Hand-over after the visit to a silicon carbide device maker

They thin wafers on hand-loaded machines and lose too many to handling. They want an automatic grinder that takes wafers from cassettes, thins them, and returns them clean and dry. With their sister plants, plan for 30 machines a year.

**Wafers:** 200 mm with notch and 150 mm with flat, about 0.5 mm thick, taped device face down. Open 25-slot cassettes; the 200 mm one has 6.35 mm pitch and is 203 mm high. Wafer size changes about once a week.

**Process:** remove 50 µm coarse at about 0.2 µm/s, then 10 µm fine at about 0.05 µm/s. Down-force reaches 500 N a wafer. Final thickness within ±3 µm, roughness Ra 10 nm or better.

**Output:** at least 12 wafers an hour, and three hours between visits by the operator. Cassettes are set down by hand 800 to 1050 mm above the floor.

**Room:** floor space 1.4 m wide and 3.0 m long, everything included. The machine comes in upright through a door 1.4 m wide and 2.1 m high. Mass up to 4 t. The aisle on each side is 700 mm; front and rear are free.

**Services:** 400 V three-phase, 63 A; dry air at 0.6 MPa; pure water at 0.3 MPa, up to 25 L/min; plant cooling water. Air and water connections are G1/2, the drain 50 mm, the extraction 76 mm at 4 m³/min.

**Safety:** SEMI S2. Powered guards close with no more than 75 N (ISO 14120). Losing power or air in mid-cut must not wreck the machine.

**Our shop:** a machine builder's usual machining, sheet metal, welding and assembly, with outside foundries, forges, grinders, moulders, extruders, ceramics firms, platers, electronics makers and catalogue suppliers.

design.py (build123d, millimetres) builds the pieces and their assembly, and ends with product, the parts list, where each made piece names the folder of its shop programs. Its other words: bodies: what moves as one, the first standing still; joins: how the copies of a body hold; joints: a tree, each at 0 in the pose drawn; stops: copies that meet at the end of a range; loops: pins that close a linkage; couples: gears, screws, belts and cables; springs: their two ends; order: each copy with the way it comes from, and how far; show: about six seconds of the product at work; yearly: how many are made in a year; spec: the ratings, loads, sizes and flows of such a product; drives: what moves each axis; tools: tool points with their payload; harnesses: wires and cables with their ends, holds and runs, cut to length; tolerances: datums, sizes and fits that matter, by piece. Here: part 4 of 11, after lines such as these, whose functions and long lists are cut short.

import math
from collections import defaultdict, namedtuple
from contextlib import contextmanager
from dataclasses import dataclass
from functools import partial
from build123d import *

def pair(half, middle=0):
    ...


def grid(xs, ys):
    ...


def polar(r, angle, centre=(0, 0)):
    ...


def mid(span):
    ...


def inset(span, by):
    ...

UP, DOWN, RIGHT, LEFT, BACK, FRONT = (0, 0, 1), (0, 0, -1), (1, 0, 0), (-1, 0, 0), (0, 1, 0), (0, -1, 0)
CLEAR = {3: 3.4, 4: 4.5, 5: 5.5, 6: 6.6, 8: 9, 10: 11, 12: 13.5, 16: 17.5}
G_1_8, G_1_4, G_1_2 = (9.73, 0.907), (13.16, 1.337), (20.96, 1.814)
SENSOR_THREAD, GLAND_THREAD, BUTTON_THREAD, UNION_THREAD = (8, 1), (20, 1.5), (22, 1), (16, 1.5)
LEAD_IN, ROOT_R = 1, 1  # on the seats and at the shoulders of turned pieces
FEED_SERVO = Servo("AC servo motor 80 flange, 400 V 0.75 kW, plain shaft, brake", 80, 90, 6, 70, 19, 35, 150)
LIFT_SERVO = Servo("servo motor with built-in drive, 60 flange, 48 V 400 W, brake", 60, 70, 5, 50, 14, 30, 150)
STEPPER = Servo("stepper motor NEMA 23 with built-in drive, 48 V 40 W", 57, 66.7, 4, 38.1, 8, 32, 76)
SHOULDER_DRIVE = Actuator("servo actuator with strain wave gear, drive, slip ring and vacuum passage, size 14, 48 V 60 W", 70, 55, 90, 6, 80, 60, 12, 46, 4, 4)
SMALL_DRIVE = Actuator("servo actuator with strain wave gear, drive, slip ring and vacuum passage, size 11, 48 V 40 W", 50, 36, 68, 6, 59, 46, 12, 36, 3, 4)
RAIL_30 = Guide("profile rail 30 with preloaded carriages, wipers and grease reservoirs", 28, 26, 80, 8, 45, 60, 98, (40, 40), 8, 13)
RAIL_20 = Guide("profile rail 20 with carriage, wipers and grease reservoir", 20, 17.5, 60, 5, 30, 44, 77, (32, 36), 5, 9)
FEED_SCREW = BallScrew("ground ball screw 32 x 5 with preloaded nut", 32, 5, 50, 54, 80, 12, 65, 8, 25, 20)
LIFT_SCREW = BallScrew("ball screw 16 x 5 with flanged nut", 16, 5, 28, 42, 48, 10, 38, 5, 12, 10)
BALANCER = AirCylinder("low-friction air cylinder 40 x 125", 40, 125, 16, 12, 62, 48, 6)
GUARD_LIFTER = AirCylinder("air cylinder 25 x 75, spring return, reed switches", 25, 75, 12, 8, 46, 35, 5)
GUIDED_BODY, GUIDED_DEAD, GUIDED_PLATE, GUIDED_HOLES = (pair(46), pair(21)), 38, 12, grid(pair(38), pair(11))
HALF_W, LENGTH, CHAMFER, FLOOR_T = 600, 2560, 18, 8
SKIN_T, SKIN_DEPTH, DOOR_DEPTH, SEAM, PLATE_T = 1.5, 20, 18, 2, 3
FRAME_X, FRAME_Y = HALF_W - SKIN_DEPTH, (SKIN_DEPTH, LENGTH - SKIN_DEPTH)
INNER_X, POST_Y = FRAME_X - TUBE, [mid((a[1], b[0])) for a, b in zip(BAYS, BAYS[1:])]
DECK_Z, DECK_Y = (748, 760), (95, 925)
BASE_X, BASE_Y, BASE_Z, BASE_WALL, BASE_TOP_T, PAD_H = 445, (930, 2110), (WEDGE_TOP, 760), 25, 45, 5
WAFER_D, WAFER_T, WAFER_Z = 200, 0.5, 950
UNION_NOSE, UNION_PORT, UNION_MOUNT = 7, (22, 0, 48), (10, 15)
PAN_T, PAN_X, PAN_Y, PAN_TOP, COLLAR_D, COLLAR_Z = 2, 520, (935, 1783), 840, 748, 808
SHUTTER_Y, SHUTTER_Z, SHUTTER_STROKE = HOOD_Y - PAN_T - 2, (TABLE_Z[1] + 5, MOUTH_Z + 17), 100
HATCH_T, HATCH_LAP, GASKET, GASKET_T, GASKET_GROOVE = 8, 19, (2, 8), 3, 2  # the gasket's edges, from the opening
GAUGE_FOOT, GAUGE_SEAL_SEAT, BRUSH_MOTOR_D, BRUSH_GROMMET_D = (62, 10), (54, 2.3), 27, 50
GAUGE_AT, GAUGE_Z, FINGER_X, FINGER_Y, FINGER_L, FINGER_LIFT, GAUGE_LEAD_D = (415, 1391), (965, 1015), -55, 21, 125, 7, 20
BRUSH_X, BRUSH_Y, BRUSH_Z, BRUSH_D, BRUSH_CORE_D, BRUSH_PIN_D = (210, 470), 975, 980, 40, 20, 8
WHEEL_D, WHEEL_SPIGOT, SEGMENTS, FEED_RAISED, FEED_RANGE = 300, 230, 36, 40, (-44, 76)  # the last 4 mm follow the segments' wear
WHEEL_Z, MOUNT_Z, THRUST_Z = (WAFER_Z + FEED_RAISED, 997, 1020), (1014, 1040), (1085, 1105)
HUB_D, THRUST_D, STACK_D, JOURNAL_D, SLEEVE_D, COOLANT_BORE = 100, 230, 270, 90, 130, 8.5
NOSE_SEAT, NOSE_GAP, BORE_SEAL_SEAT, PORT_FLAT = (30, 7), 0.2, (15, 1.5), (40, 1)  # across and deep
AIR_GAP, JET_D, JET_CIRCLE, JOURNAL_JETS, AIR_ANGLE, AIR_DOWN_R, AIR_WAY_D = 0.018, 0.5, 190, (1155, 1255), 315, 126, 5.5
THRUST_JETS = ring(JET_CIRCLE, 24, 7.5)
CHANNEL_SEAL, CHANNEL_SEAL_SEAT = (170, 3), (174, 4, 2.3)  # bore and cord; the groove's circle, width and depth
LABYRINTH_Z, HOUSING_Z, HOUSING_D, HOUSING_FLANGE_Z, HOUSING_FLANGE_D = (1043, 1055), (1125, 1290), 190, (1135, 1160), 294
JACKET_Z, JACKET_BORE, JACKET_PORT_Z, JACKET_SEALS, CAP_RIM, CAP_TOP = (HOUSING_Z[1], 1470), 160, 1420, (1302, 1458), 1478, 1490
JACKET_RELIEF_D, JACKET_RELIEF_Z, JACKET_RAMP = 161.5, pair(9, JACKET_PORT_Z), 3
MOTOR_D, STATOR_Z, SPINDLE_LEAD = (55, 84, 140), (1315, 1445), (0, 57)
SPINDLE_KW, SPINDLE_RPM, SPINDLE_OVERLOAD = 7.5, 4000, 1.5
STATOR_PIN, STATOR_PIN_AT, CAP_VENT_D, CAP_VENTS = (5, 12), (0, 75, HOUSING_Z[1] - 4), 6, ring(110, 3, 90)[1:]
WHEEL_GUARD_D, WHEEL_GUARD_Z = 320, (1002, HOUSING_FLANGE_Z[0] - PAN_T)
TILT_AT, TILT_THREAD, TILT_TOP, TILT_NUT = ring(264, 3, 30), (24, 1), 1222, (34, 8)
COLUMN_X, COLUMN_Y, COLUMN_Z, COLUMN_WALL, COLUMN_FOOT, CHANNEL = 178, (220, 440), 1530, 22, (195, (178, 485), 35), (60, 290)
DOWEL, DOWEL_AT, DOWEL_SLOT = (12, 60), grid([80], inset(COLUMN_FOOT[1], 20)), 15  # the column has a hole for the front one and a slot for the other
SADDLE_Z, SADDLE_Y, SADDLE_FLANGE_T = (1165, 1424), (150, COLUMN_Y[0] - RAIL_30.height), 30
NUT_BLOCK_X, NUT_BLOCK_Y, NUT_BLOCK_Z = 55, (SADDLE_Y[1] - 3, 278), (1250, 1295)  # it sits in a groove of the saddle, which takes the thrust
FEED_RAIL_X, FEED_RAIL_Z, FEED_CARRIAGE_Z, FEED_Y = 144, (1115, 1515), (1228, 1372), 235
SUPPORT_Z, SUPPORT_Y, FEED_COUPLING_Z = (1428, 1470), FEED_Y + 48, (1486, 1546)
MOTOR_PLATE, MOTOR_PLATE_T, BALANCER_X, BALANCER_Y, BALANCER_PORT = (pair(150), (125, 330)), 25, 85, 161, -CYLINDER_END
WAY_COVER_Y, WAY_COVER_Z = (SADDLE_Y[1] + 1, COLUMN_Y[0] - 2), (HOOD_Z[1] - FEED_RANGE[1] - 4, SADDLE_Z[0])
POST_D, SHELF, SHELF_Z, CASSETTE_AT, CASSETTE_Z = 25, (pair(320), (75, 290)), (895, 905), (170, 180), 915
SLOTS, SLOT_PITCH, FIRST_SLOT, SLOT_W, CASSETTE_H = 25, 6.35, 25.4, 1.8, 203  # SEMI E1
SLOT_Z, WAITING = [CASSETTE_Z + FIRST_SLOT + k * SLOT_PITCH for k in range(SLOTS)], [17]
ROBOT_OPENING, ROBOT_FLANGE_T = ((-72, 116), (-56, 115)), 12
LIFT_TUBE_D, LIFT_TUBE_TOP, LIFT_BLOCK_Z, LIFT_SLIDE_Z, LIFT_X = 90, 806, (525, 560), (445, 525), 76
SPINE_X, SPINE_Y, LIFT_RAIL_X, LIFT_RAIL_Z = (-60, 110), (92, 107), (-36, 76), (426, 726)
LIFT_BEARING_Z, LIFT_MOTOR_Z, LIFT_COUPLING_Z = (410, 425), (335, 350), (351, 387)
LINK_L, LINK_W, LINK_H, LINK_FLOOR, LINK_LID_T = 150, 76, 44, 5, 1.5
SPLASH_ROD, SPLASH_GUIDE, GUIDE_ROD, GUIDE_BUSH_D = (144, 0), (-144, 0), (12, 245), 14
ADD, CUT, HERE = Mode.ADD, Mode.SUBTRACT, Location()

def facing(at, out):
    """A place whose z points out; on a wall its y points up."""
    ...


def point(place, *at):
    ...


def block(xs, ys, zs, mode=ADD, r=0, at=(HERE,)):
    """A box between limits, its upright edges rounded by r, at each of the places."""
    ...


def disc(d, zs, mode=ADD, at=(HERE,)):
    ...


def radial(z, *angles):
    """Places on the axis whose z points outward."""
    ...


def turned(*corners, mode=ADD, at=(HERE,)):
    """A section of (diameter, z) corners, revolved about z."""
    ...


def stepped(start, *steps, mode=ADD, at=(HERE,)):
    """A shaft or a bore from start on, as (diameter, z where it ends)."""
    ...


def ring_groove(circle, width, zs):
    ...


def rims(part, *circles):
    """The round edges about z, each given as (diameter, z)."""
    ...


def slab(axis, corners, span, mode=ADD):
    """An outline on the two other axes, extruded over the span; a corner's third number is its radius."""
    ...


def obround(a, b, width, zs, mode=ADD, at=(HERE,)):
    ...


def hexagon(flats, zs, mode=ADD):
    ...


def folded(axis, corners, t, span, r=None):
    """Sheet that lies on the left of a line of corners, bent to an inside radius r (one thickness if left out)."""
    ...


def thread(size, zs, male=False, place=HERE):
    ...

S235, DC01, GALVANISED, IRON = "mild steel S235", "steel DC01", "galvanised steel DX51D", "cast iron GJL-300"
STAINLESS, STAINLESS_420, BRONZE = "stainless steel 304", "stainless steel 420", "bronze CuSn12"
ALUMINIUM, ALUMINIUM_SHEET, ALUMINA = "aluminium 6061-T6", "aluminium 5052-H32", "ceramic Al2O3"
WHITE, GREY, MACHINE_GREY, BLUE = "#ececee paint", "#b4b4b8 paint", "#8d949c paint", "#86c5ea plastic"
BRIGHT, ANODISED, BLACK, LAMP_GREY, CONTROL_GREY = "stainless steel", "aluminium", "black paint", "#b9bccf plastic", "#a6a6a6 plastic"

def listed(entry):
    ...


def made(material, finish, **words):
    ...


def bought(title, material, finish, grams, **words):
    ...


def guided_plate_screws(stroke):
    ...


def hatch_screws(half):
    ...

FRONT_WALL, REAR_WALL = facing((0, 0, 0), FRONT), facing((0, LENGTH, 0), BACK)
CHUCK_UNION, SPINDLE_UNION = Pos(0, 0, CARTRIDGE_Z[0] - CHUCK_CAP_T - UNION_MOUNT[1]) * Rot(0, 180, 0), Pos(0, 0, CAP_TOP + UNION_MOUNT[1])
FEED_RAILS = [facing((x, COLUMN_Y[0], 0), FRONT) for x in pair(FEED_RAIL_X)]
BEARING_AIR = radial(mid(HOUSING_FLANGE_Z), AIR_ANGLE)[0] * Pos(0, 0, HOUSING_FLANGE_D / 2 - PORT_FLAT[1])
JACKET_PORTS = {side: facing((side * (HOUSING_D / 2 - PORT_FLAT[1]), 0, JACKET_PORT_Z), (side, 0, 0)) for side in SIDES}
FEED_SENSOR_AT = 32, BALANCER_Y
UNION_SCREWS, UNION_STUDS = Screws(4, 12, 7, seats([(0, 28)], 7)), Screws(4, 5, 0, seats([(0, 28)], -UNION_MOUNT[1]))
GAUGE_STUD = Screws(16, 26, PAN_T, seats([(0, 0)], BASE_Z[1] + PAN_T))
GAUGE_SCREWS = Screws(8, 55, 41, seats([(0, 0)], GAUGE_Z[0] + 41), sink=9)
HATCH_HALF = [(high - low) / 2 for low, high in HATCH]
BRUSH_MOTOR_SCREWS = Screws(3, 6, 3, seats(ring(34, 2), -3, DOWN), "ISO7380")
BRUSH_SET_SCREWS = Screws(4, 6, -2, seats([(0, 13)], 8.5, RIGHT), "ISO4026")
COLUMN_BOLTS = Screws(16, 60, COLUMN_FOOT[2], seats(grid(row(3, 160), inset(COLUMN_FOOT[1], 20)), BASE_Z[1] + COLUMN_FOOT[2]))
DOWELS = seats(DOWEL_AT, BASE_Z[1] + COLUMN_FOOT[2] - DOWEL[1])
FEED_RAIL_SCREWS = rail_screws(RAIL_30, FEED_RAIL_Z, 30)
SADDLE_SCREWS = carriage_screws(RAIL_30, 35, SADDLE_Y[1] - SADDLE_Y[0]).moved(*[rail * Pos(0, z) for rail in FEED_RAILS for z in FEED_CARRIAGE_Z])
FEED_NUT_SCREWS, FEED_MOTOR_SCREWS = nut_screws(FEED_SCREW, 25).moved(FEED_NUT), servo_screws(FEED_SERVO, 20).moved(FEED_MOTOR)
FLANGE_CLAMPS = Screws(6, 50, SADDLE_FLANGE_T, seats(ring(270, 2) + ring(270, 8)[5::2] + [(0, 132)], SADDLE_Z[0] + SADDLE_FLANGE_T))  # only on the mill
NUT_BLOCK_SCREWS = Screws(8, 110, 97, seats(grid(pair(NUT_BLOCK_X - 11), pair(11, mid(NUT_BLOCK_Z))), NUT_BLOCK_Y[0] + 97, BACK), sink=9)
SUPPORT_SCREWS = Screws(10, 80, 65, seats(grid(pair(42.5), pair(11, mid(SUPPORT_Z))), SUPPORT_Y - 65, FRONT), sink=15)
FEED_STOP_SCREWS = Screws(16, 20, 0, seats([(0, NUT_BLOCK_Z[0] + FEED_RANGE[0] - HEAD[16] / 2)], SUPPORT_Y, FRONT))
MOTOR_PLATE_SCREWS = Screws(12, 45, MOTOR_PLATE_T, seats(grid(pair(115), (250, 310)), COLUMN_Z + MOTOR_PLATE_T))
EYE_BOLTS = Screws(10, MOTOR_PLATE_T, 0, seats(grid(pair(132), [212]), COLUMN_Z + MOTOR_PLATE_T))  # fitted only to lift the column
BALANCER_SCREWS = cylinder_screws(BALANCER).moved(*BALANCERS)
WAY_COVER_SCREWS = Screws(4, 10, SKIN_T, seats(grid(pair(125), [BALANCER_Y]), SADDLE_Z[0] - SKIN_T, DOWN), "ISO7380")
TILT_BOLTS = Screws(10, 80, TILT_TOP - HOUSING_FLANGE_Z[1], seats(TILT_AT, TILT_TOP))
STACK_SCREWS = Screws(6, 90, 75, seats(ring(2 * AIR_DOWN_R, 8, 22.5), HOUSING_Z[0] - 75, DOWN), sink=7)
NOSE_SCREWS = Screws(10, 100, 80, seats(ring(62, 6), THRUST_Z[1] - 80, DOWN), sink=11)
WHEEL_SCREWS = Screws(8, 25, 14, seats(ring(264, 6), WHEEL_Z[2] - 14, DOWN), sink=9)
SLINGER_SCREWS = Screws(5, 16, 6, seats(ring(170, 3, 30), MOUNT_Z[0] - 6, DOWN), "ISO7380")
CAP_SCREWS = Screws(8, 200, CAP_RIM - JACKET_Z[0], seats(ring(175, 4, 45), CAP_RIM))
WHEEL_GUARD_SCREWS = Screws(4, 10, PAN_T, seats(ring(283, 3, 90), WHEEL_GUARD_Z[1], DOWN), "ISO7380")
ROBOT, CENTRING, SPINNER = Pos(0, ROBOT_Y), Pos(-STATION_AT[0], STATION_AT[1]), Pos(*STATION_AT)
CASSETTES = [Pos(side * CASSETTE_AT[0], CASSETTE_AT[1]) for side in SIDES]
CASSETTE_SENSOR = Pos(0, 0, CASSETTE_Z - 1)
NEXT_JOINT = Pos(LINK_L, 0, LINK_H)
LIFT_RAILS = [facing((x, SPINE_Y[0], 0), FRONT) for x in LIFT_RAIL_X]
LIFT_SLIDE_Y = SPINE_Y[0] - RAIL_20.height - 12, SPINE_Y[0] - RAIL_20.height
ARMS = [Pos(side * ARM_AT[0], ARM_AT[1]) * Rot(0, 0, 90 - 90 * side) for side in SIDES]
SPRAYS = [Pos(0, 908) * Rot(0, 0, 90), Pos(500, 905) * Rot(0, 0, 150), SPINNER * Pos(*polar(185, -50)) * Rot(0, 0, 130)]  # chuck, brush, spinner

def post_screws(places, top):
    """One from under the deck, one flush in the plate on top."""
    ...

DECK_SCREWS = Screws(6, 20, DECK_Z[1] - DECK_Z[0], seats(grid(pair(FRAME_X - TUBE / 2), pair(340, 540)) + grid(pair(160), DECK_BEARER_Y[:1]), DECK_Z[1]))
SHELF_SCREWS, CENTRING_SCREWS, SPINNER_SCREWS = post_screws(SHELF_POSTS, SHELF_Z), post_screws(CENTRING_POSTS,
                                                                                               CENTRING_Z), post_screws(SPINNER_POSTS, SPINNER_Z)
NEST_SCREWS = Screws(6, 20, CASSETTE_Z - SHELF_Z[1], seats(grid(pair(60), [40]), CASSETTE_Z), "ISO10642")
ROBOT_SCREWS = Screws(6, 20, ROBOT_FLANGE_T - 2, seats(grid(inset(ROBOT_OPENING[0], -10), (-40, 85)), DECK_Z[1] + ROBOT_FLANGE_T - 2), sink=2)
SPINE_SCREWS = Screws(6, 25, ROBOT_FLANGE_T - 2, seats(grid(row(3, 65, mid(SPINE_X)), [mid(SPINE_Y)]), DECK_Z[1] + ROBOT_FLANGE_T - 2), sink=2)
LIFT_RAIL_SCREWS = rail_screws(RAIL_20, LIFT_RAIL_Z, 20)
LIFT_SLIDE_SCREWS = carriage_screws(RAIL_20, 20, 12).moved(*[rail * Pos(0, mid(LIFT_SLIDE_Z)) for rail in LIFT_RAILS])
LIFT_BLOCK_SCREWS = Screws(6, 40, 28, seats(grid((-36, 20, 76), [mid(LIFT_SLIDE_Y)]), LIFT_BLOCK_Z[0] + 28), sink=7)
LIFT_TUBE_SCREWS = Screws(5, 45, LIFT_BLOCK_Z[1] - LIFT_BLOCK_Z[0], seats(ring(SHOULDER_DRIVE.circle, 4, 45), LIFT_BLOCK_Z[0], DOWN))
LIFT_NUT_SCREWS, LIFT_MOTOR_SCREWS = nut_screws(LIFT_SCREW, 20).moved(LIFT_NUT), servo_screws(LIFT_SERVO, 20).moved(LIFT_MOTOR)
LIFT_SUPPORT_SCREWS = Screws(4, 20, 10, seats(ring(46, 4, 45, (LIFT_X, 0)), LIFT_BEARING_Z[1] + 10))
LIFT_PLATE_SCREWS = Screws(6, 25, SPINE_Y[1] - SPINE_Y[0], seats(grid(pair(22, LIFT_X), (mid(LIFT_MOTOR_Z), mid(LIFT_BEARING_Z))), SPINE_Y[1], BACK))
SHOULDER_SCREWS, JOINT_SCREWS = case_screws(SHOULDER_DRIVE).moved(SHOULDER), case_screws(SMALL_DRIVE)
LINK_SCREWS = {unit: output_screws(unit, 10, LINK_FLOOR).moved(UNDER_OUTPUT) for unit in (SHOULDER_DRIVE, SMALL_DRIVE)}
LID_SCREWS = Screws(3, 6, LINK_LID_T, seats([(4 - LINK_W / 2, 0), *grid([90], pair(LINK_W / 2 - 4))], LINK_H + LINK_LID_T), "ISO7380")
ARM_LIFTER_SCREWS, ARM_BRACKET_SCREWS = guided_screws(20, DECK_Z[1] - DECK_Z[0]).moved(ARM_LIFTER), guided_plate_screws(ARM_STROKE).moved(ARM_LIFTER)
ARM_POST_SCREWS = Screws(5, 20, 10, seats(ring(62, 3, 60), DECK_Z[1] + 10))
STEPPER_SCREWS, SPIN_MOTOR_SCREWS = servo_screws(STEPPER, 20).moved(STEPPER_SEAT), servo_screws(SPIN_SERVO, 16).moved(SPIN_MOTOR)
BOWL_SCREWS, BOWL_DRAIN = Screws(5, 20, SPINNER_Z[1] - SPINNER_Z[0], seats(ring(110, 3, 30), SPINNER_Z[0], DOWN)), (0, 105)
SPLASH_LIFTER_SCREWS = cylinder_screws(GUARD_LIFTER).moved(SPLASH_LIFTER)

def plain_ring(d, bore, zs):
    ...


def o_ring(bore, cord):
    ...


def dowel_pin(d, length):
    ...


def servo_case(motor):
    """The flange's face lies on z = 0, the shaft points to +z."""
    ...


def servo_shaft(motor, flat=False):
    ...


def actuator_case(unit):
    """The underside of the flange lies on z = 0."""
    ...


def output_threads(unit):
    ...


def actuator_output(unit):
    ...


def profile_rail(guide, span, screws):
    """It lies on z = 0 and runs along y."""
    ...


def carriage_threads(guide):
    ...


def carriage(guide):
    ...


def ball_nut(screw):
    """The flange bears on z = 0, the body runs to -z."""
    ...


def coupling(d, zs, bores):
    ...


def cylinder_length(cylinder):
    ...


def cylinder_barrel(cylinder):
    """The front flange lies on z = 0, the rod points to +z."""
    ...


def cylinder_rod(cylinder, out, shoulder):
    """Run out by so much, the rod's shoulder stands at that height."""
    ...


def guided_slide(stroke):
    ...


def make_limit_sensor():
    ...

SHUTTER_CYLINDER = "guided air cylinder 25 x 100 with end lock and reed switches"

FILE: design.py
@bought(SHUTTER_CYLINDER, "steel", "steel", 650, threads=guided_plate_screws(SHUTTER_STROKE).threads(depth=GUIDED_PLATE - 1))
def make_shutter_slide():
    return guided_slide(SHUTTER_STROKE)


def gasket_band(half, zs, mode=ADD):
    with BuildSketch(Plane.XY.offset(zs[0]), mode=Mode.PRIVATE) as band:
        for edge, side in zip(GASKET[::-1], (ADD, CUT)):
            RectangleRounded(*[2 * (size + edge) for size in half], 10 + edge, mode=side)
    extrude(band.sketch, zs[1] - zs[0], mode=mode)


def sealed_hatch(half):
    """Screwed down to the sheet, it squeezes the gasket in its groove by a third."""
    with BuildPart() as hatch:
        block(*[pair(size + HATCH_LAP) for size in half], (0, HATCH_T), r=12)
        gasket_band(half, (0, GASKET_GROOVE), CUT)
        hatch_screws(half).clear()
    return hatch.part


def foam_gasket(half):
    with BuildPart() as gasket:
        gasket_band(half, (GASKET_GROOVE - GASKET_T, GASKET_GROOVE))
    return gasket.part


@made("PC", "clear")
def make_wheel_hatch():
    return sealed_hatch(HATCH_HALF)


@made("foam", "black rubber")  # closed-cell EPDM
def make_hatch_gasket():
    return foam_gasket(HATCH_HALF)


@made(STAINLESS, BRIGHT, threads=[thread(GAUGE_STUD.d, (-GAUGE_STUD.length, -4), male=True, place=GAUGE_STUD.at[0])])
def make_gauge_post():
    """Its own stud draws the pan down on the base, within the O-ring round its foot."""
    foot, (d, t), (seat, depth) = BASE_Z[1] + PAN_T, GAUGE_FOOT, GAUGE_SEAL_SEAT
    with BuildPart() as post:
        stepped(foot - GAUGE_STUD.length, (GAUGE_STUD.d, foot - 4), (GAUGE_STUD.d - 3, foot), (seat, foot + depth), (d, foot + t), (34, GAUGE_Z[0]))
        disc(8, pair(d / 2), CUT, radial(GAUGE_Z[0] - 40, 0))  # for a tommy bar
        GAUGE_SCREWS.tap()
    return post.part


@listed({"bought": "ORING 54x3"})
def make_post_seal():
    return o_ring(GAUGE_SEAL_SEAT[0], 3)


GAUGE = "two-point contact thickness gauge 0 to 1.8 mm with a lift solenoid and an RS-422 output for each finger, 24 V 3 W"
FINGERS = [facing((FINGER_X, y, GAUGE_Z[0] + 20), FRONT) for y in pair(FINGER_Y)]


@bought(GAUGE, "stainless steel", BRIGHT, 1100)
def make_gauge_head():
    with BuildPart() as head:
        block((FINGER_X - 15, 25), pair(30), GAUGE_Z, r=6)
        disc(14.1, pair(6.05), CUT, FINGERS)
        block((-16, 0), pair(5.5), pair(3), CUT, at=FINGERS)
        GAUGE_SCREWS.clear()
    return head.part


@bought(GAUGE, "stainless steel", "steel", 25)
def make_gauge_finger():
    lift = math.radians(FINGER_LIFT)  # lifted, the tip clears the table's partitions
    drop = math.floor(10 * (GAUGE_Z[0] + 20 - WAFER_Z - FINGER_L * math.sin(lift)) / math.cos(lift)) / 10
    with BuildPart() as finger:
        disc(14, pair(6))
        block((-FINGER_L - 3, 0), pair(2.5), pair(2.5))
        turned((0, 0), (4, 0), (4, drop - 3), (0.6, drop), (0, drop), at=[facing((-FINGER_L, 0, 0), FRONT)])
    return finger.part


@made(STAINLESS, BRIGHT)
def make_brush_bracket():
    foot = BASE_Z[1] + PAN_T - BRUSH_Z
    with BuildPart() as bracket:
        folded("X", [(foot, 40), (foot, 0), (14, 0)], PLATE_T, pair(23))
        disc(BRUSH_PIN_D, (0, PLATE_T), CUT)
        BRUSH_MOTOR_SCREWS.tap()
    return bracket.part


BRUSH_MOTOR, BRUSH_SPAN = "sealed DC gear motor 27 mm, 24 V 8 W, 200 rpm", (7, BRUSH_X[1] - BRUSH_X[0] - PLATE_T - 1)


@bought(BRUSH_MOTOR, "stainless steel", BRIGHT, 150)
def make_brush_motor():
    with BuildPart() as motor:
        disc(BRUSH_MOTOR_D, (-55, 0))
        obround((-17, 0), (17, 0), 9, (-BRUSH_MOTOR_SCREWS.grip, 0))
        stepped(-20.05, (12.1, -7.95), (6.1, 0), mode=CUT)
        BRUSH_MOTOR_SCREWS.clear()
    return motor.part


@bought(BRUSH_MOTOR, "stainless steel", "steel", 15)
def make_brush_motor_shaft():
    with BuildPart() as shaft:
        stepped(-20, (12, -8), (6, 20))
        block((2.5, 3), pair(3), (6, 20), CUT)
    return shaft.part


@made("acetal (POM)", "white plastic")
def make_brush_core():
    with BuildPart() as core:
        disc(BRUSH_CORE_D, BRUSH_SPAN)
        disc(6, (0, 22), CUT)
        disc(BRUSH_PIN_D + 0.1, (BRUSH_SPAN[1] - 18, BRUSH_SPAN[1]), CUT)
        BRUSH_SET_SCREWS.tap()
    return core.part


@bought("PVA sponge roller sleeve 40 x 20 x 230", "foam", "#f2f0dc plastic", 54)
def make_brush_sleeve():
    return plain_ring(BRUSH_D, BRUSH_CORE_D - 0.6, (22, BRUSH_SPAN[1] - 4))  # stretched over the core


@listed({"bought": f"ISO2338 {BRUSH_PIN_D}x20"})
def make_brush_pin():
    with BuildPart() as pin:
        disc(BRUSH_PIN_D, (0, 20))
    return pin.part


# ---- Columns and feeds ----
def column_casting(stock=0):
    (front, back), low, (half, floor), inner = COLUMN_Y, BASE_Z[1], CHANNEL, COLUMN_X - COLUMN_WALL
    block(pair(COLUMN_FOOT[0]), COLUMN_FOOT[1], (low - stock, low + COLUMN_FOOT[2]), r=15)
    block(pair(COLUMN_X), (front + PAD_H, back), (low, COLUMN_Z + stock), r=12)
    block(pair(half), (front - 20, floor), (low + COLUMN_FOOT[2], COLUMN_Z + stock), CUT, 5)
    block(pair(20), (front - stock, front + PAD_H), inset(FEED_RAIL_Z, -5), at=grid(pair(FEED_RAIL_X), [0]))  # rail seats
    for zs in (inset(SUPPORT_Z, -5), pair(20, point(FEED_STOP_SCREWS.at[0])[2])):
        block(pair(half - 6), (SUPPORT_Y - stock, floor), zs)
    right = [(half + COLUMN_WALL, floor + 25, 10), (half + COLUMN_WALL, front + 35, 10), (inner, front + 35, 10), (inner, back - COLUMN_WALL, 10)]
    for zs in ((low - stock, 1110), (1130, COLUMN_Z - 45)):
        slab("Z", right + [(-x, y, r) for x, y, r in right[::-1]], zs, CUT)
        block(pair(90), (zs[1] - 240, zs[1] - 50), (-back, COLUMN_WALL - back), CUT, 40, [FRONT_WALL])  # core holes, which take the sling


@made(IRON, MACHINE_GREY)
def make_column():
    with BuildPart() as column:
        column_casting()
        disc(DOWEL[0], (0, DOWEL[1]), CUT, DOWELS[:1])
        obround(*grid([0], pair((DOWEL_SLOT - DOWEL[0]) / 2)), DOWEL[0], (0, DOWEL[1]), CUT, DOWELS[1:])
        COLUMN_BOLTS.clear()
        for screws in (FEED_RAIL_SCREWS.moved(*FEED_RAILS), SUPPORT_SCREWS, FEED_STOP_SCREWS, MOTOR_PLATE_SCREWS):
            screws.tap()
    return column.part


@listed({"bought": f"ISO2338 {DOWEL[0]}x{DOWEL[1]}"})
def make_column_dowel():
    return dowel_pin(*DOWEL)


@bought(RAIL_30.title, "steel", "steel", 1790)
def make_feed_rail():
    return profile_rail(RAIL_30, FEED_RAIL_Z, FEED_RAIL_SCREWS)


@bought(RAIL_30.title, "steel", "steel", 880, threads=carriage_threads(RAIL_30))
def make_feed_carriage():
    return carriage(RAIL_30)


def saddle_casting(stock=0):
    (low, top), (front, back), collar = SADDLE_Z, SADDLE_Y, SADDLE_Z[0] + 200
    stepped(low, (2 * front + 4, low + SADDLE_FLANGE_T), (HOUSING_D + 36, collar))
    block(pair(COLUMN_X - 2), (front, back - PAD_H), (low, top + stock))
    block(pair(32), (front, back + stock), (low, top + stock), at=grid(pair(FEED_RAIL_X), [0]))  # carriage seats
    block(pair(10), (60, front), (low, collar), at=grid(pair(70), [0]))  # webs
    disc(26, (collar - 10, top + stock), at=grid(pair(BALANCER_X), [BALANCER_Y]))
    block(pair(NUT_BLOCK_X), (front, back + stock), inset(NUT_BLOCK_Z, -12))
    disc(HOUSING_D + 6, (low, collar), CUT)


@made(IRON, MACHINE_GREY, threads=[thread(TILT_THREAD, (SADDLE_Z[0], SADDLE_Z[0] + SADDLE_FLANGE_T), place=Pos(*at)) for at in TILT_AT])
def make_saddle():
    with BuildPart() as saddle:
        saddle_casting()
        block(pair(NUT_BLOCK_X), NUT_BLOCK_Y, NUT_BLOCK_Z, CUT)
        SADDLE_SCREWS.clear()
        FLANGE_CLAMPS.clear()
        NUT_BLOCK_SCREWS.tap()
        WAY_COVER_SCREWS.tap()
        disc(TILT_THREAD[0], (SADDLE_Z[0], SADDLE_Z[0] + SADDLE_FLANGE_T), CUT, TILT_AT)
        disc(BALANCER.stud, (SADDLE_Z[1] - 22, SADDLE_Z[1]), CUT, grid(pair(BALANCER_X), [BALANCER_Y]))
    return saddle.part


@made("steel C45", "blackened steel")
def make_nut_block():
    with BuildPart() as holder:
        block(pair(NUT_BLOCK_X), NUT_BLOCK_Y, NUT_BLOCK_Z)
        disc(FEED_SCREW.nut, NUT_BLOCK_Z, CUT, [(0, FEED_Y)])
        NUT_BLOCK_SCREWS.clear()
        FEED_NUT_SCREWS.tap()
    return holder.part


@bought(FEED_SCREW.title, "steel", "steel", 1750)
def make_feed_screw():
    with BuildPart() as screw:
        stepped(NUT_BLOCK_Z[0] - 60, (FEED_SCREW.d, SUPPORT_Z[0]), (FEED_SCREW.journal, SUPPORT_Z[1] + 12), (FEED_SCREW.end, mid(FEED_COUPLING_Z) - 3))
    return screw.part


@bought(FEED_SCREW.title, "steel", "steel", 700)
def make_feed_nut():
    return ball_nut(FEED_SCREW)


FEED_SUPPORT = "fixed screw support BK25, paired angular contact bearings and lock nut"


@bought(FEED_SUPPORT, "steel", "blackened steel", 2100)
def make_feed_support():
    low, top = SUPPORT_Z
    with BuildPart() as support:
        block(pair(53), (SUPPORT_Y - 80, SUPPORT_Y), SUPPORT_Z)
        stepped(low, (36.1, low + 5.95), (44.1, top - 5.95), (36.1, top), mode=CUT, at=[(0, FEED_Y)])
        SUPPORT_SCREWS.clear()
    return support.part


@bought(FEED_SUPPORT, "steel", "steel", 300)
def make_feed_support_ring():
    low, top = SUPPORT_Z
    with BuildPart() as part:
        stepped(low, (36, low + 6), (44, top - 6), (36, top + 1), (42, top + 12))
        disc(FEED_SCREW.journal, (low, top + 12), CUT)
    return part.part


@bought("disc coupling 56 x 60 with clamp hubs, bores 20 and 19", "aluminium", ANODISED, 290)
def make_feed_coupling():
    return coupling(56, FEED_COUPLING_Z, (FEED_SCREW.end, FEED_SERVO.shaft))


@bought(FEED_SERVO.title, "aluminium and steel", BLACK, 2500)
def make_feed_motor():
    return servo_case(FEED_SERVO)


@bought(FEED_SERVO.title, "steel", "steel", 370)
def make_feed_motor_shaft():
    return servo_shaft(FEED_SERVO)


@made(S235, "nickel")
def make_feed_motor_plate():
    zs = COLUMN_Z, COLUMN_Z + MOTOR_PLATE_T
    with BuildPart() as plate:
        block(*MOTOR_PLATE, zs)
        disc(FEED_SERVO.spigot, zs, CUT, [(0, FEED_Y)])
        disc(BALANCER.rod + 4, zs, CUT, grid(pair(BALANCER_X), [BALANCER_Y]))
        disc(SENSOR_THREAD[0], zs, CUT, [FEED_SENSOR_AT])
        disc(6, zs, CUT, [(0, BALANCER_Y)])
        MOTOR_PLATE_SCREWS.clear()
        FEED_MOTOR_SCREWS.tap()
        BALANCER_SCREWS.tap()
        EYE_BOLTS.tap()
    return plate.part


@bought("rubber buffer 25 x 30, stud M6", "rubber", "black rubber", 25, threads=[thread(6, (COLUMN_Z, COLUMN_Z + 15), male=True)])
def make_feed_buffer():
    with BuildPart() as buffer:
        stepped(SADDLE_Z[1] + FEED_RANGE[1], (25, COLUMN_Z), (6, COLUMN_Z + 15))
    return buffer.part


@made(STAINLESS, BRIGHT)
def make_way_cover():
    """It hangs from the saddle and dips behind the pan over the whole stroke, so that the hood's mist reaches neither rails nor screw."""
    (front, back), (low, top) = WAY_COVER_Y, WAY_COVER_Z
    with BuildPart() as cover:
        folded("Z", [(-COLUMN_X, back), (-COLUMN_X, front), (COLUMN_X, front), (COLUMN_X, back)], SKIN_T, (low, top - 2 * SKIN_T))
        folded("X", [(front + SKIN_T, low), (front + SKIN_T, top), (SADDLE_Y[0] + 2, top)], SKIN_T, pair(COLUMN_X - 2 * SKIN_T))
        WAY_COVER_SCREWS.clear()
    return cover.part


BALANCER_REACH = COLUMN_Z + MOTOR_PLATE_T - SADDLE_Z[1]


@bought(BALANCER.title, "aluminium", ANODISED, 620)
def make_balance_cylinder():
    with BuildPart() as barrel:
        add(cylinder_barrel(BALANCER))
        for z in (BALANCER_PORT, -cylinder_length(BALANCER) - BALANCER_PORT):  # air under the piston, a breather above it
            disc(5, (BALANCER.rod / 2 + 4, BALANCER.bore), CUT, radial(z, 90))
    return barrel.part


@bought(BALANCER.title, "steel", "chrome", 430, threads=[thread(BALANCER.stud, (BALANCER_REACH, BALANCER_REACH + 18), male=True)])
def make_balance_rod():
    return cylinder_rod(BALANCER, FEED_RANGE[1] + 2.5, BALANCER_REACH)


# ---- Wheel spindles ----
@made(BRONZE, "bronze", threads=[thread(TILT_THREAD, (HOUSING_FLANGE_Z[1], TILT_TOP - 14), male=True)])
def make_tilt_adjuster():
    with BuildPart() as adjuster:
        stepped(HOUSING_FLANGE_Z[1], (TILT_THREAD[0], TILT_TOP - 14), (TILT_THREAD[0] - 2, TILT_TOP - 11))
        hexagon(27, (TILT_TOP - 11, TILT_TOP))
        disc(CLEAR[TILT_BOLTS.d], (HOUSING_FLANGE_Z[1], TILT_TOP), CUT)
    return adjuster.part


@bought("slotted lock nut M24 x 1", "stainless steel", BRIGHT, 26, threads=[thread(TILT_THREAD, (0, TILT_NUT[1]))])
def make_tilt_nut():
    """It draws the adjuster's thread tight in the saddle, the way the grinding thrust acts."""
    d, height = TILT_NUT
    with BuildPart() as nut:
        add(plain_ring(d, TILT_THREAD[0], (0, height)))
        block(pair(2, d / 2), pair(2.5), (0, height), CUT, at=[Rot(0, 0, 90 * k) for k in range(4)])
    return nut.part


def air_way_down():
    disc(AIR_WAY_D, (LABYRINTH_Z[1], mid(HOUSING_FLANGE_Z)), CUT, [polar(AIR_DOWN_R, AIR_ANGLE)])


def port_flats(*ports):
    """Seats for the fittings' sealing rings."""
    width, depth = PORT_FLAT
    block(pair(width / 2), pair(width / 2), (0, depth), CUT, at=ports)


def jets(face, back, at):
    """Orifices in a bearing face, each fed by a wider hole from the back."""
    neck, shoulder = (face + math.copysign(depth, back - face) for depth in (2.25, 3))
    turned((0, face), (JET_D, face), (JET_D, neck), (3, shoulder), (3, back), (0, back), mode=CUT, at=at)


@made(STAINLESS, BRIGHT)
def make_spindle_housing():
    (low, top), flange, rim = HOUSING_Z, HOUSING_FLANGE_Z, HOUSING_FLANGE_D / 2
    with BuildPart() as housing:
        stepped(low, (STACK_D, flange[0]), (HOUSING_FLANGE_D, flange[1]), (HOUSING_D, top), (JACKET_BORE - 0.04, top + 3))
        stepped(low, (JET_CIRCLE + 12, low + 3), (SLEEVE_D, top + 3), mode=CUT)
        chamfer(rims(housing, (SLEEVE_D, low + 3)), LEAD_IN)
        port_flats(BEARING_AIR)
        stepped(0, (7.5, rim - 11), (G_1_8[0], rim), mode=CUT, at=radial(mid(flange), AIR_ANGLE))  # bearing air
        disc(AIR_WAY_D, (low, mid(flange)), CUT, [polar(JET_CIRCLE / 2, AIR_ANGLE)])
        air_way_down()
        disc(STATOR_PIN[0], (-2, STATOR_PIN[1]), CUT, [STATOR_PIN_AT])
        STACK_SCREWS.tap()
        CAP_SCREWS.tap()
        TILT_BOLTS.tap(depth=flange[1] - flange[0])
        WHEEL_GUARD_SCREWS.tap()
    return housing.part

@made(BRONZE, "bronze")
def make_bearing_sleeve():
    """A slip fit, bonded and sealed on both lands, so that the honed bore keeps its size; the stack's screws hold its collar."""
    face, (collar, top), land = THRUST_Z[1] + AIR_GAP, HOUSING_Z, SLEEVE_D - 0.04
    with BuildPart() as sleeve:
        stepped(face, (STACK_D, collar), (land, JOURNAL_JETS[0] - 12), (SLEEVE_D - 6, JOURNAL_JETS[1] + 12), (land, top))
        stepped(face, (JOURNAL_D + 10, face + 13), (JOURNAL_D + 2 * AIR_GAP, top), mode=CUT)
        chamfer(rims(sleeve, (land, top), (JOURNAL_D, top)), LEAD_IN)
        disc(8, (0, STACK_D / 2), CUT, radial(face + 8, 90))  # vent
        jets(face, collar, THRUST_JETS)
        jets(JOURNAL_D / 2 - 0.5, SLEEVE_D / 2, [place for z in JOURNAL_JETS for place in radial(z, *range(0, 360, 45))])
        air_way_down()
        STACK_SCREWS.clear()
    return sleeve.part


@made(STAINLESS_420, BRIGHT)
def make_thrust_spacer():
    with BuildPart() as spacer:
        add(plain_ring(STACK_D, THRUST_D + 4, inset(THRUST_Z, -AIR_GAP)))
        disc(5, (0, STACK_D / 2), CUT, radial(mid(THRUST_Z), 0, 180))  # vents
        air_way_down()
        STACK_SCREWS.clear()
    return spacer.part


@made(BRONZE, "bronze")
def make_thrust_plate():
    zs = LABYRINTH_Z[1], THRUST_Z[0] - AIR_GAP
    with BuildPart() as plate:
        add(plain_ring(STACK_D, HUB_D + 4, zs))
        jets(zs[1], zs[0], THRUST_JETS)
        air_way_down()
        STACK_SCREWS.clear()
    return plate.part


@made(ALUMINIUM, ANODISED)
def make_labyrinth_cover():
    """Its channel feeds the lower jets, sealed toward the bore by an O-ring; the spent air blows out along the hub and keeps the slurry off."""
    floor, top, (circle, width, depth) = LABYRINTH_Z[1] - 3, LABYRINTH_Z[1], CHANNEL_SEAL_SEAT
    with BuildPart() as cover:
        add(plain_ring(STACK_D, HUB_D + 0.6, LABYRINTH_Z))
        turned((JET_CIRCLE - 6, floor), (JET_CIRCLE + 6, floor), (JET_CIRCLE + 6, top), (JET_CIRCLE - 6, top), mode=CUT)
        obround(polar(JET_CIRCLE / 2 + 1, AIR_ANGLE), polar(AIR_DOWN_R, AIR_ANGLE), 6, (floor, top), CUT)
        ring_groove(circle, width, (top - depth, top))
        STACK_SCREWS.clear()
    return cover.part


@listed({"bought": "ORING 170x3"})
def make_channel_seal():
    return o_ring(*CHANNEL_SEAL)


@made(STAINLESS_420, BRIGHT)
def make_spindle_shaft():
    nose, top = THRUST_Z[1], point(SPINDLE_UNION)[2] - UNION_NOSE
    spigot, tip = NOSE_SEAT[0] - 0.03, nose - NOSE_SEAT[1] + NOSE_GAP
    with BuildPart() as shaft:
        stepped(tip, (spigot, nose), (JOURNAL_D, HOUSING_Z[1] + 5), (70, STATOR_Z[0]), (MOTOR_D[0] + 0.04, STATOR_Z[1]), (30, top))
        stepped(tip, (COOLANT_BORE, top - 15), (UNION_THREAD[0], top), mode=CUT)
        chamfer(rims(shaft, (spigot, tip), (JOURNAL_D, nose), (MOTOR_D[0], STATOR_Z[1])), LEAD_IN)
        fillet(rims(shaft, (70, HOUSING_Z[1] + 5), (30, STATOR_Z[1])), ROOT_R)
        NOSE_SCREWS.tap()
    return shaft.part


@made(STAINLESS_420, BRIGHT)
def make_thrust_disc():
    """An O-ring at each end of its bore keeps the wheel's water out of the joints."""
    low, top, (seal, depth) = MOUNT_Z[1] - 3, THRUST_Z[1], BORE_SEAL_SEAT
    seat, floor = NOSE_SEAT[0], top - NOSE_SEAT[1]
    with BuildPart() as part:
        stepped(low, (HUB_D - 0.02, THRUST_Z[0]), (THRUST_D, top))
        fillet(rims(part, (HUB_D, THRUST_Z[0])), ROOT_R)
        stepped(low, (seal, low + depth), (COOLANT_BORE, floor + NOSE_GAP - depth), (seal, floor), (seat, top), mode=CUT)
        fillet(rims(part, (seat, floor)), ROOT_R)
        NOSE_SCREWS.clear()
    return part.part


@listed({"bought": "ORING 11x2"})
def make_coolant_seal():
    return o_ring(11, 2)


@made(STAINLESS, BRIGHT)
def make_wheel_mount():
    low, top = MOUNT_Z
    with BuildPart() as mount:
        stepped(low, (WHEEL_SPIGOT - 0.03, WHEEL_Z[2]), (WHEEL_D, top))
        stepped(low, (COOLANT_BORE, top - 3), (HUB_D, top), mode=CUT)
        chamfer(rims(mount, (WHEEL_SPIGOT, low)), LEAD_IN)
        NOSE_SCREWS.clear()
        WHEEL_SCREWS.tap(depth=top - WHEEL_Z[2])
        SLINGER_SCREWS.tap()
    return mount.part


@made(ALUMINIUM, ANODISED)
def make_coolant_slinger():
    """Water from the shaft's bore runs out over it to the segments."""
    top = MOUNT_Z[0]
    with BuildPart() as slinger:
        disc(WHEEL_SPIGOT - 16, (top - SLINGER_SCREWS.grip, top - 2))
        disc(16, (-SLINGER_SCREWS.grip, 0), at=SLINGER_SCREWS.at)
        SLINGER_SCREWS.clear()
    return slinger.part


def cup_wheel():
    face, rim, back = WHEEL_Z
    with BuildPart() as wheel:
        turned((WHEEL_SPIGOT, back), (WHEEL_SPIGOT, back - 8), (WHEEL_SPIGOT + 14, rim), (WHEEL_D, rim), (WHEEL_D, back))
        block((WHEEL_D / 2 - 4, WHEEL_D / 2 - 0.5), pair(10), (face, rim), at=[Rot(0, 0, 360 * k / SEGMENTS) for k in range(SEGMENTS)])
        WHEEL_SCREWS.clear()
    return wheel.part


@bought("diamond cup wheel 300, vitrified, grit 2000", "aluminium", "#7f9a86 paint", 1750)
def make_coarse_wheel():
    return cup_wheel()


@bought("diamond cup wheel 300, vitrified, grit 30000", "aluminium", "#b7a06a paint", 1750)
def make_fine_wheel():
    return cup_wheel()


SPINDLE_MOTOR = f"built-in spindle motor 140 x 130 with encoder ring and thermistor, 400 V {SPINDLE_KW} kW, {SPINDLE_RPM} rpm"


@bought(SPINDLE_MOTOR, "electrical steel and copper", "copper", 10500)
def make_spindle_stator():
    low, top = STATOR_Z
    with BuildPart() as stator:
        stepped(low - 16, (MOTOR_D[2] - 6, low), (MOTOR_D[2], top), (MOTOR_D[2] - 6, top + 16))
        stepped(low - 16, (MOTOR_D[1] + 10, low), (MOTOR_D[1] + 1, top), (MOTOR_D[1] + 10, top + 16), mode=CUT)
    return stator.part


@bought(SPINDLE_MOTOR, "electrical steel and magnets", "steel", 3100)
def make_spindle_rotor():
    return plain_ring(MOTOR_D[1], MOTOR_D[0], STATOR_Z)


@made(STAINLESS, BRIGHT)
def make_cooling_sleeve():
    (low, top), d, (lower, upper) = inset(JACKET_Z, 3), JACKET_BORE - 0.08, JACKET_SEALS
    with BuildPart() as sleeve:
        stepped(low, (d, lower - 2), (JACKET_BORE - 5, lower + 2), (d, lower + 10),
                (JACKET_BORE - 8, upper - 10), (d, upper - 2), (JACKET_BORE - 5, upper + 2), (d, top))
        disc(MOTOR_D[2] - 0.04, (low, top), CUT)
        chamfer(rims(sleeve, (d, top), (MOTOR_D[2], top)), LEAD_IN)
        disc(STATOR_PIN[0] + 0.2, (0, STATOR_PIN[1] + 0.5), CUT, [STATOR_PIN_AT])
    return sleeve.part


@bought(f"slotted spring pin {STATOR_PIN[0]} x {STATOR_PIN[1]}, ISO 8752", "spring steel", "steel", 1)
def make_stator_pin():
    """It takes the motor's torque from the cooling sleeve into the housing."""
    d, length = STATOR_PIN
    with BuildPart() as pin:
        add(dowel_pin(d, length))
        disc(d - 2, (0, length), CUT)
        block((0, d), pair(0.4), (0, length), CUT)
    return pin.part


@listed({"bought": "ORING 155x3"})
def make_jacket_seal():
    return o_ring(JACKET_BORE - 5, 3)


@made(STAINLESS, BRIGHT)
def make_water_jacket():
    """Its bore is relieved at the ports, so that the upper O-ring passes clear of their edges."""
    ends, floor = JACKET_RELIEF_Z, inset(JACKET_RELIEF_Z, JACKET_RAMP)
    with BuildPart() as jacket:
        add(plain_ring(HOUSING_D, JACKET_BORE, JACKET_Z))
        chamfer(rims(jacket, *grid([JACKET_BORE], JACKET_Z)), LEAD_IN)
        turned((JACKET_BORE, ends[0]), *grid([JACKET_RELIEF_D], floor), (JACKET_BORE, ends[1]), (0, ends[1]), (0, ends[0]), mode=CUT)
        port_flats(*JACKET_PORTS.values())
        disc(G_1_8[0], (0, HOUSING_D / 2), CUT, radial(JACKET_PORT_Z, 0, 180))
        CAP_SCREWS.clear()
    return jacket.part


@made(ALUMINIUM, ANODISED)
def make_spindle_cap():
    zs = JACKET_Z[1] - 3, CAP_TOP
    with BuildPart() as cap:
        stepped(zs[0], (JACKET_BORE - 0.04, JACKET_Z[1]), (HOUSING_D, CAP_RIM), (JACKET_BORE - 4, CAP_TOP))
        disc(32, zs, CUT)
        disc(GLAND_THREAD[0], zs, CUT, [SPINDLE_LEAD])
        disc(CAP_VENT_D, zs, CUT, CAP_VENTS)  # the upper jets' air leaves through the motor's gap
        CAP_SCREWS.clear()
        UNION_STUDS.moved(SPINDLE_UNION).tap()
    return cap.part


@made(STAINLESS, BRIGHT)
def make_wheel_guard():
    return plain_ring(WHEEL_GUARD_D, WHEEL_GUARD_D - 2 * PAN_T, WHEEL_GUARD_Z)


@made(STAINLESS, BRIGHT)
def make_wheel_guard_ring():
    with BuildPart() as part:
        add(plain_ring(WHEEL_GUARD_D, STACK_D + 2, (WHEEL_GUARD_Z[1], HOUSING_FLANGE_Z[0])))
        WHEEL_GUARD_SCREWS.clear()
    return part.part


# ---- Deck and cassettes ----
@made(ALUMINIUM, ANODISED)
def make_deck():
    with BuildPart() as deck:
        block(pair(FRAME_X - 5), DECK_Y, DECK_Z, r=8)
        block((-HALF_W, 50 - INNER_X), (0, 140), DECK_Z, CUT, 8)  # for the cable riser
        block(*ROBOT_OPENING, DECK_Z, CUT, 8, [ROBOT])
        disc(50, DECK_Z, CUT, ARMS)
        disc(STEPPER.spigot, DECK_Z, CUT, [CENTRING])
        block(pair(36), pair(36), DECK_Z, CUT, 8, [SPINNER])
        disc(30, DECK_Z, CUT, [SPINNER * Pos(*BOWL_DRAIN), *CASSETTES])
        disc(GUARD_LIFTER.rod + 2, DECK_Z, CUT, [SPINNER * Pos(*SPLASH_ROD)])
        disc(GUIDE_BUSH_D, DECK_Z, CUT, [SPINNER * Pos(*SPLASH_GUIDE)])
        disc(G_1_4[0], DECK_Z, CUT, SPRAYS)
        for screws in (DECK_SCREWS, SHELF_SCREWS[0], CENTRING_SCREWS[0].moved(CENTRING), SPINNER_SCREWS[0].moved(SPINNER), ARM_LIFTER_SCREWS.moved(*ARMS)):
            screws.clear()
        for screws in (ROBOT_SCREWS.moved(ROBOT), ARM_POST_SCREWS.moved(*ARMS), STEPPER_SCREWS.moved(CENTRING), SPLASH_LIFTER_SCREWS.moved(SPINNER)):
            screws.tap(depth=DECK_Z[1] - DECK_Z[0])
    return deck.part


def deck_post(plate):
    with BuildPart() as post:
        disc(POST_D, (DECK_Z[1], plate[0]))
        for screws in post_screws([(0, 0)], plate):
            screws.tap()
    return post.part


@made(ALUMINIUM, ANODISED)
def make_shelf_post():
    return deck_post(SHELF_Z)


@made(ALUMINIUM, ANODISED)
def make_cassette_shelf():
    with BuildPart() as shelf:
        block(*SHELF, SHELF_Z, r=8)
        disc(SENSOR_THREAD[0], SHELF_Z, CUT, CASSETTES)
        SHELF_SCREWS[1].clear()
        NEST_SCREWS.moved(*CASSETTES).tap()
    return shelf.part


CASSETTE_PLAN = pair(112), (-88, 70)


@made("acetal (POM)", "black plastic")
def make_cassette_nest():
    zs = SHELF_Z[1], CASSETTE_Z + 5
    with BuildPart() as nest:
        block(*[inset(span, -10) for span in CASSETTE_PLAN], zs, r=12)
        block(*[inset(span, -0.3) for span in CASSETTE_PLAN], (CASSETTE_Z, zs[1]), CUT, 8.5)
        block(pair(76), pair(4), (CASSETTE_Z - 3, CASSETTE_Z), CUT, 3.5, [(0, -20)])  # for the H-bar of a 150 mm cassette
        disc(10, zs, CUT)
        NEST_SCREWS.clear()
    return nest.part


@bought("open wafer cassette 200 mm, 25 slots", "PP", "#3b3f46 plastic", 480)
def make_cassette():
    zs, (_, (front, back)) = (CASSETTE_Z, CASSETTE_Z + CASSETTE_H), CASSETTE_PLAN
    with BuildPart() as cassette:
        block(*CASSETTE_PLAN, zs, r=9)
        obround((0, 0), (0, back), WAFER_D - 14, inset(zs, 8), CUT)
        block(pair(62), (front, 0), inset(zs, 8), CUT)
        for ys in ((front, -12), (12, back)):  # the H-bar is left
            block(pair(90), ys, (zs[0], zs[0] + 8), CUT)
        obround((0, 0), (0, back), WAFER_D + 2, pair(SLOT_W / 2), CUT, [(0, 0, z) for z in SLOT_Z])
    return cassette.part


@bought("silicon carbide wafer 200 mm with notch", "silicon carbide", "#7d8f4e plastic", 50, prop=True)
def make_wafer():
    with BuildPart() as wafer:
        disc(WAFER_D, (0, WAFER_T))
        slab("Z", [(0, 1 - WAFER_D / 2), (-2, -1 - WAFER_D / 2), (2, -1 - WAFER_D / 2)], (0, WAFER_T), CUT)  # SEMI M1
    return wafer.part


@bought("capacitive sensor M8 x 60 with its lock nut, 24 V", "stainless steel", BRIGHT, 22, threads=[thread(SENSOR_THREAD, (0, -60), male=True)])
def make_cassette_sensor():
    seat = SHELF_Z[0] - point(CASSETTE_SENSOR)[2]
    with BuildPart() as sensor:
        add(make_limit_sensor())
        hexagon(13, (seat - 4, seat))
    return sensor.part


# ---- Robot ----
@made(ALUMINIUM, ANODISED)
def make_robot_flange():
    zs = DECK_Z[1], DECK_Z[1] + ROBOT_FLANGE_T
    with BuildPart() as flange:
        block(inset(ROBOT_OPENING[0], -20), inset(ROBOT_OPENING[1], -5), zs, r=10)
        disc(LIFT_TUBE_D + 2, zs, CUT)
        ROBOT_SCREWS.clear()
        SPINE_SCREWS.clear()
    return flange.part


@made(ALUMINIUM, ANODISED)
def make_robot_spine():
    with BuildPart() as spine:
        block(SPINE_X, SPINE_Y, (LIFT_MOTOR_Z[0] - 5, DECK_Z[1]))
        LIFT_RAIL_SCREWS.moved(*LIFT_RAILS).tap(depth=SPINE_Y[1] - SPINE_Y[0])
        SPINE_SCREWS.tap()
        LIFT_PLATE_SCREWS.clear()
    return spine.part


@bought(RAIL_20.title, "steel", "steel", 660)
def make_lift_rail():
    return profile_rail(RAIL_20, LIFT_RAIL_Z, LIFT_RAIL_SCREWS)


@bought(RAIL_20.title, "steel", "steel", 300, threads=carriage_threads(RAIL_20))
def make_lift_carriage():
    return carriage(RAIL_20)


@made(ALUMINIUM, ANODISED)
def make_lift_slide():
    with BuildPart() as slide:
        block(inset(LIFT_RAIL_X, -24), LIFT_SLIDE_Y, LIFT_SLIDE_Z)
        LIFT_SLIDE_SCREWS.clear()
        LIFT_BLOCK_SCREWS.tap()
    return slide.part


@made(ALUMINIUM, ANODISED)
def make_lift_block():
    with BuildPart() as part:
        block((-50, LIFT_X + 28), (-48, LIFT_SLIDE_Y[1] + 3), LIFT_BLOCK_Z, r=6)
        disc(56, LIFT_BLOCK_Z, CUT)
        disc(LIFT_SCREW.nut, LIFT_BLOCK_Z, CUT, [(LIFT_X, 0)])
        LIFT_BLOCK_SCREWS.clear()
        LIFT_TUBE_SCREWS.clear()
        LIFT_NUT_SCREWS.tap()
    return part.part


def lift_plate(zs, bore, screws):
    with BuildPart() as plate:
        slab("Z", [(LIFT_X - 33, SPINE_Y[0]), (LIFT_X - 33, -33, 5), (LIFT_X + 33, -33, 5), (LIFT_X + 33, SPINE_Y[0])], zs)
        disc(bore, zs, CUT, [(LIFT_X, 0)])
        screws.tap(depth=zs[1] - zs[0])
        LIFT_PLATE_SCREWS.tap()
    return plate.part


@made(ALUMINIUM, ANODISED)
def make_lift_bearing_plate():
    return lift_plate(LIFT_BEARING_Z, 36, LIFT_SUPPORT_SCREWS)


@made(ALUMINIUM, ANODISED)
def make_lift_motor_plate():
    return lift_plate(LIFT_MOTOR_Z, LIFT_SERVO.spigot, LIFT_MOTOR_SCREWS)


LIFT_SUPPORT = "fixed screw support FK12, paired angular contact bearings and lock nut"


@bought(LIFT_SUPPORT, "steel", "blackened steel", 210)
def make_lift_support():
    face = LIFT_BEARING_Z[1]
    with BuildPart() as support:
        stepped(face - 17, (35.97, face), (56, face + 10))
        stepped(face - 17, (19.1, face - 12.05), (25.1, face + 5.05), (19.1, face + 10), mode=CUT)
        LIFT_SUPPORT_SCREWS.clear(Pos(LIFT_X, 0))
    return support.part


@bought(LIFT_SUPPORT, "steel", "steel", 50)
def make_lift_support_ring():
    face = LIFT_BEARING_Z[1]
    with BuildPart() as part:
        stepped(face - 28, (22, face - 18), (19, face - 12), (25, face + 5), (19, face + 10))
        disc(LIFT_SCREW.journal, pair(30, face), CUT)
    return part.part


@bought(LIFT_SCREW.title, "steel", "steel", 515)
def make_lift_screw():
    face = LIFT_BEARING_Z[1]
    with BuildPart() as screw:
        stepped(mid(LIFT_COUPLING_Z) + 2, (LIFT_SCREW.end, face - 28), (LIFT_SCREW.journal, face + 10), (LIFT_SCREW.d, DECK_Z[1] - 2))
    return screw.part


@bought(LIFT_SCREW.title, "steel", "steel", 190)
def make_lift_nut():
    return ball_nut(LIFT_SCREW)


@bought("disc coupling 32 x 36 with clamp hubs, bores 14 and 10", "aluminium", ANODISED, 55)
def make_lift_coupling():
    return coupling(32, LIFT_COUPLING_Z, (LIFT_SERVO.shaft, LIFT_SCREW.end))


@bought(LIFT_SERVO.title, "aluminium and steel", BLACK, 1550)
def make_lift_motor():
    return servo_case(LIFT_SERVO)


@bought(LIFT_SERVO.title, "steel", "steel", 250)
def make_lift_motor_shaft():
    return servo_shaft(LIFT_SERVO)


@made(ALUMINIUM, ANODISED)
def make_lift_tube():
    with BuildPart() as tube:
        add(plain_ring(LIFT_TUBE_D, SHOULDER_DRIVE.body, (LIFT_BLOCK_Z[1], LIFT_TUBE_TOP)))
        chamfer(rims(tube, (SHOULDER_DRIVE.body, LIFT_TUBE_TOP)), LEAD_IN)
        LIFT_TUBE_SCREWS.tap()
        SHOULDER_SCREWS.tap()
    return tube.part


@bought(SHOULDER_DRIVE.title, "aluminium and steel", BLACK, 900)
def make_shoulder_actuator():
    return actuator_case(SHOULDER_DRIVE)


@bought(SHOULDER_DRIVE.title, "steel", "steel", 300, threads=output_threads(SHOULDER_DRIVE))
def make_shoulder_output():
    return actuator_output(SHOULDER_DRIVE)


def robot_link(root):
    """Hollow, for the cable and the vacuum hose from one joint to the next."""
    half = LINK_W / 2 - 8
    with BuildPart() as link:
        obround((0, 0), (LINK_L, 0), LINK_W, (0, LINK_H))
        slab("Z", [(-half, -half, half - 1), (LINK_L - 40, -half, 11), (LINK_L - 40, half, 11), (-half, half, half - 1)], (LINK_FLOOR, LINK_H), CUT)
        block((0, LINK_L), pair(13), (LINK_FLOOR, LINK_H), CUT)
        disc(SMALL_DRIVE.body, (LINK_FLOOR, LINK_H), CUT, [(LINK_L, 0)])
        disc(26, (0, LINK_FLOOR), CUT)
        LINK_SCREWS[root].clear()
        JOINT_SCREWS.moved(NEXT_JOINT).tap()
        LID_SCREWS.tap()
    return link.part


@made(ALUMINIUM, ANODISED)
def make_upper_arm():
    return robot_link(SHOULDER_DRIVE)


@made(ALUMINIUM, ANODISED)
def make_forearm():
    return robot_link(SMALL_DRIVE)
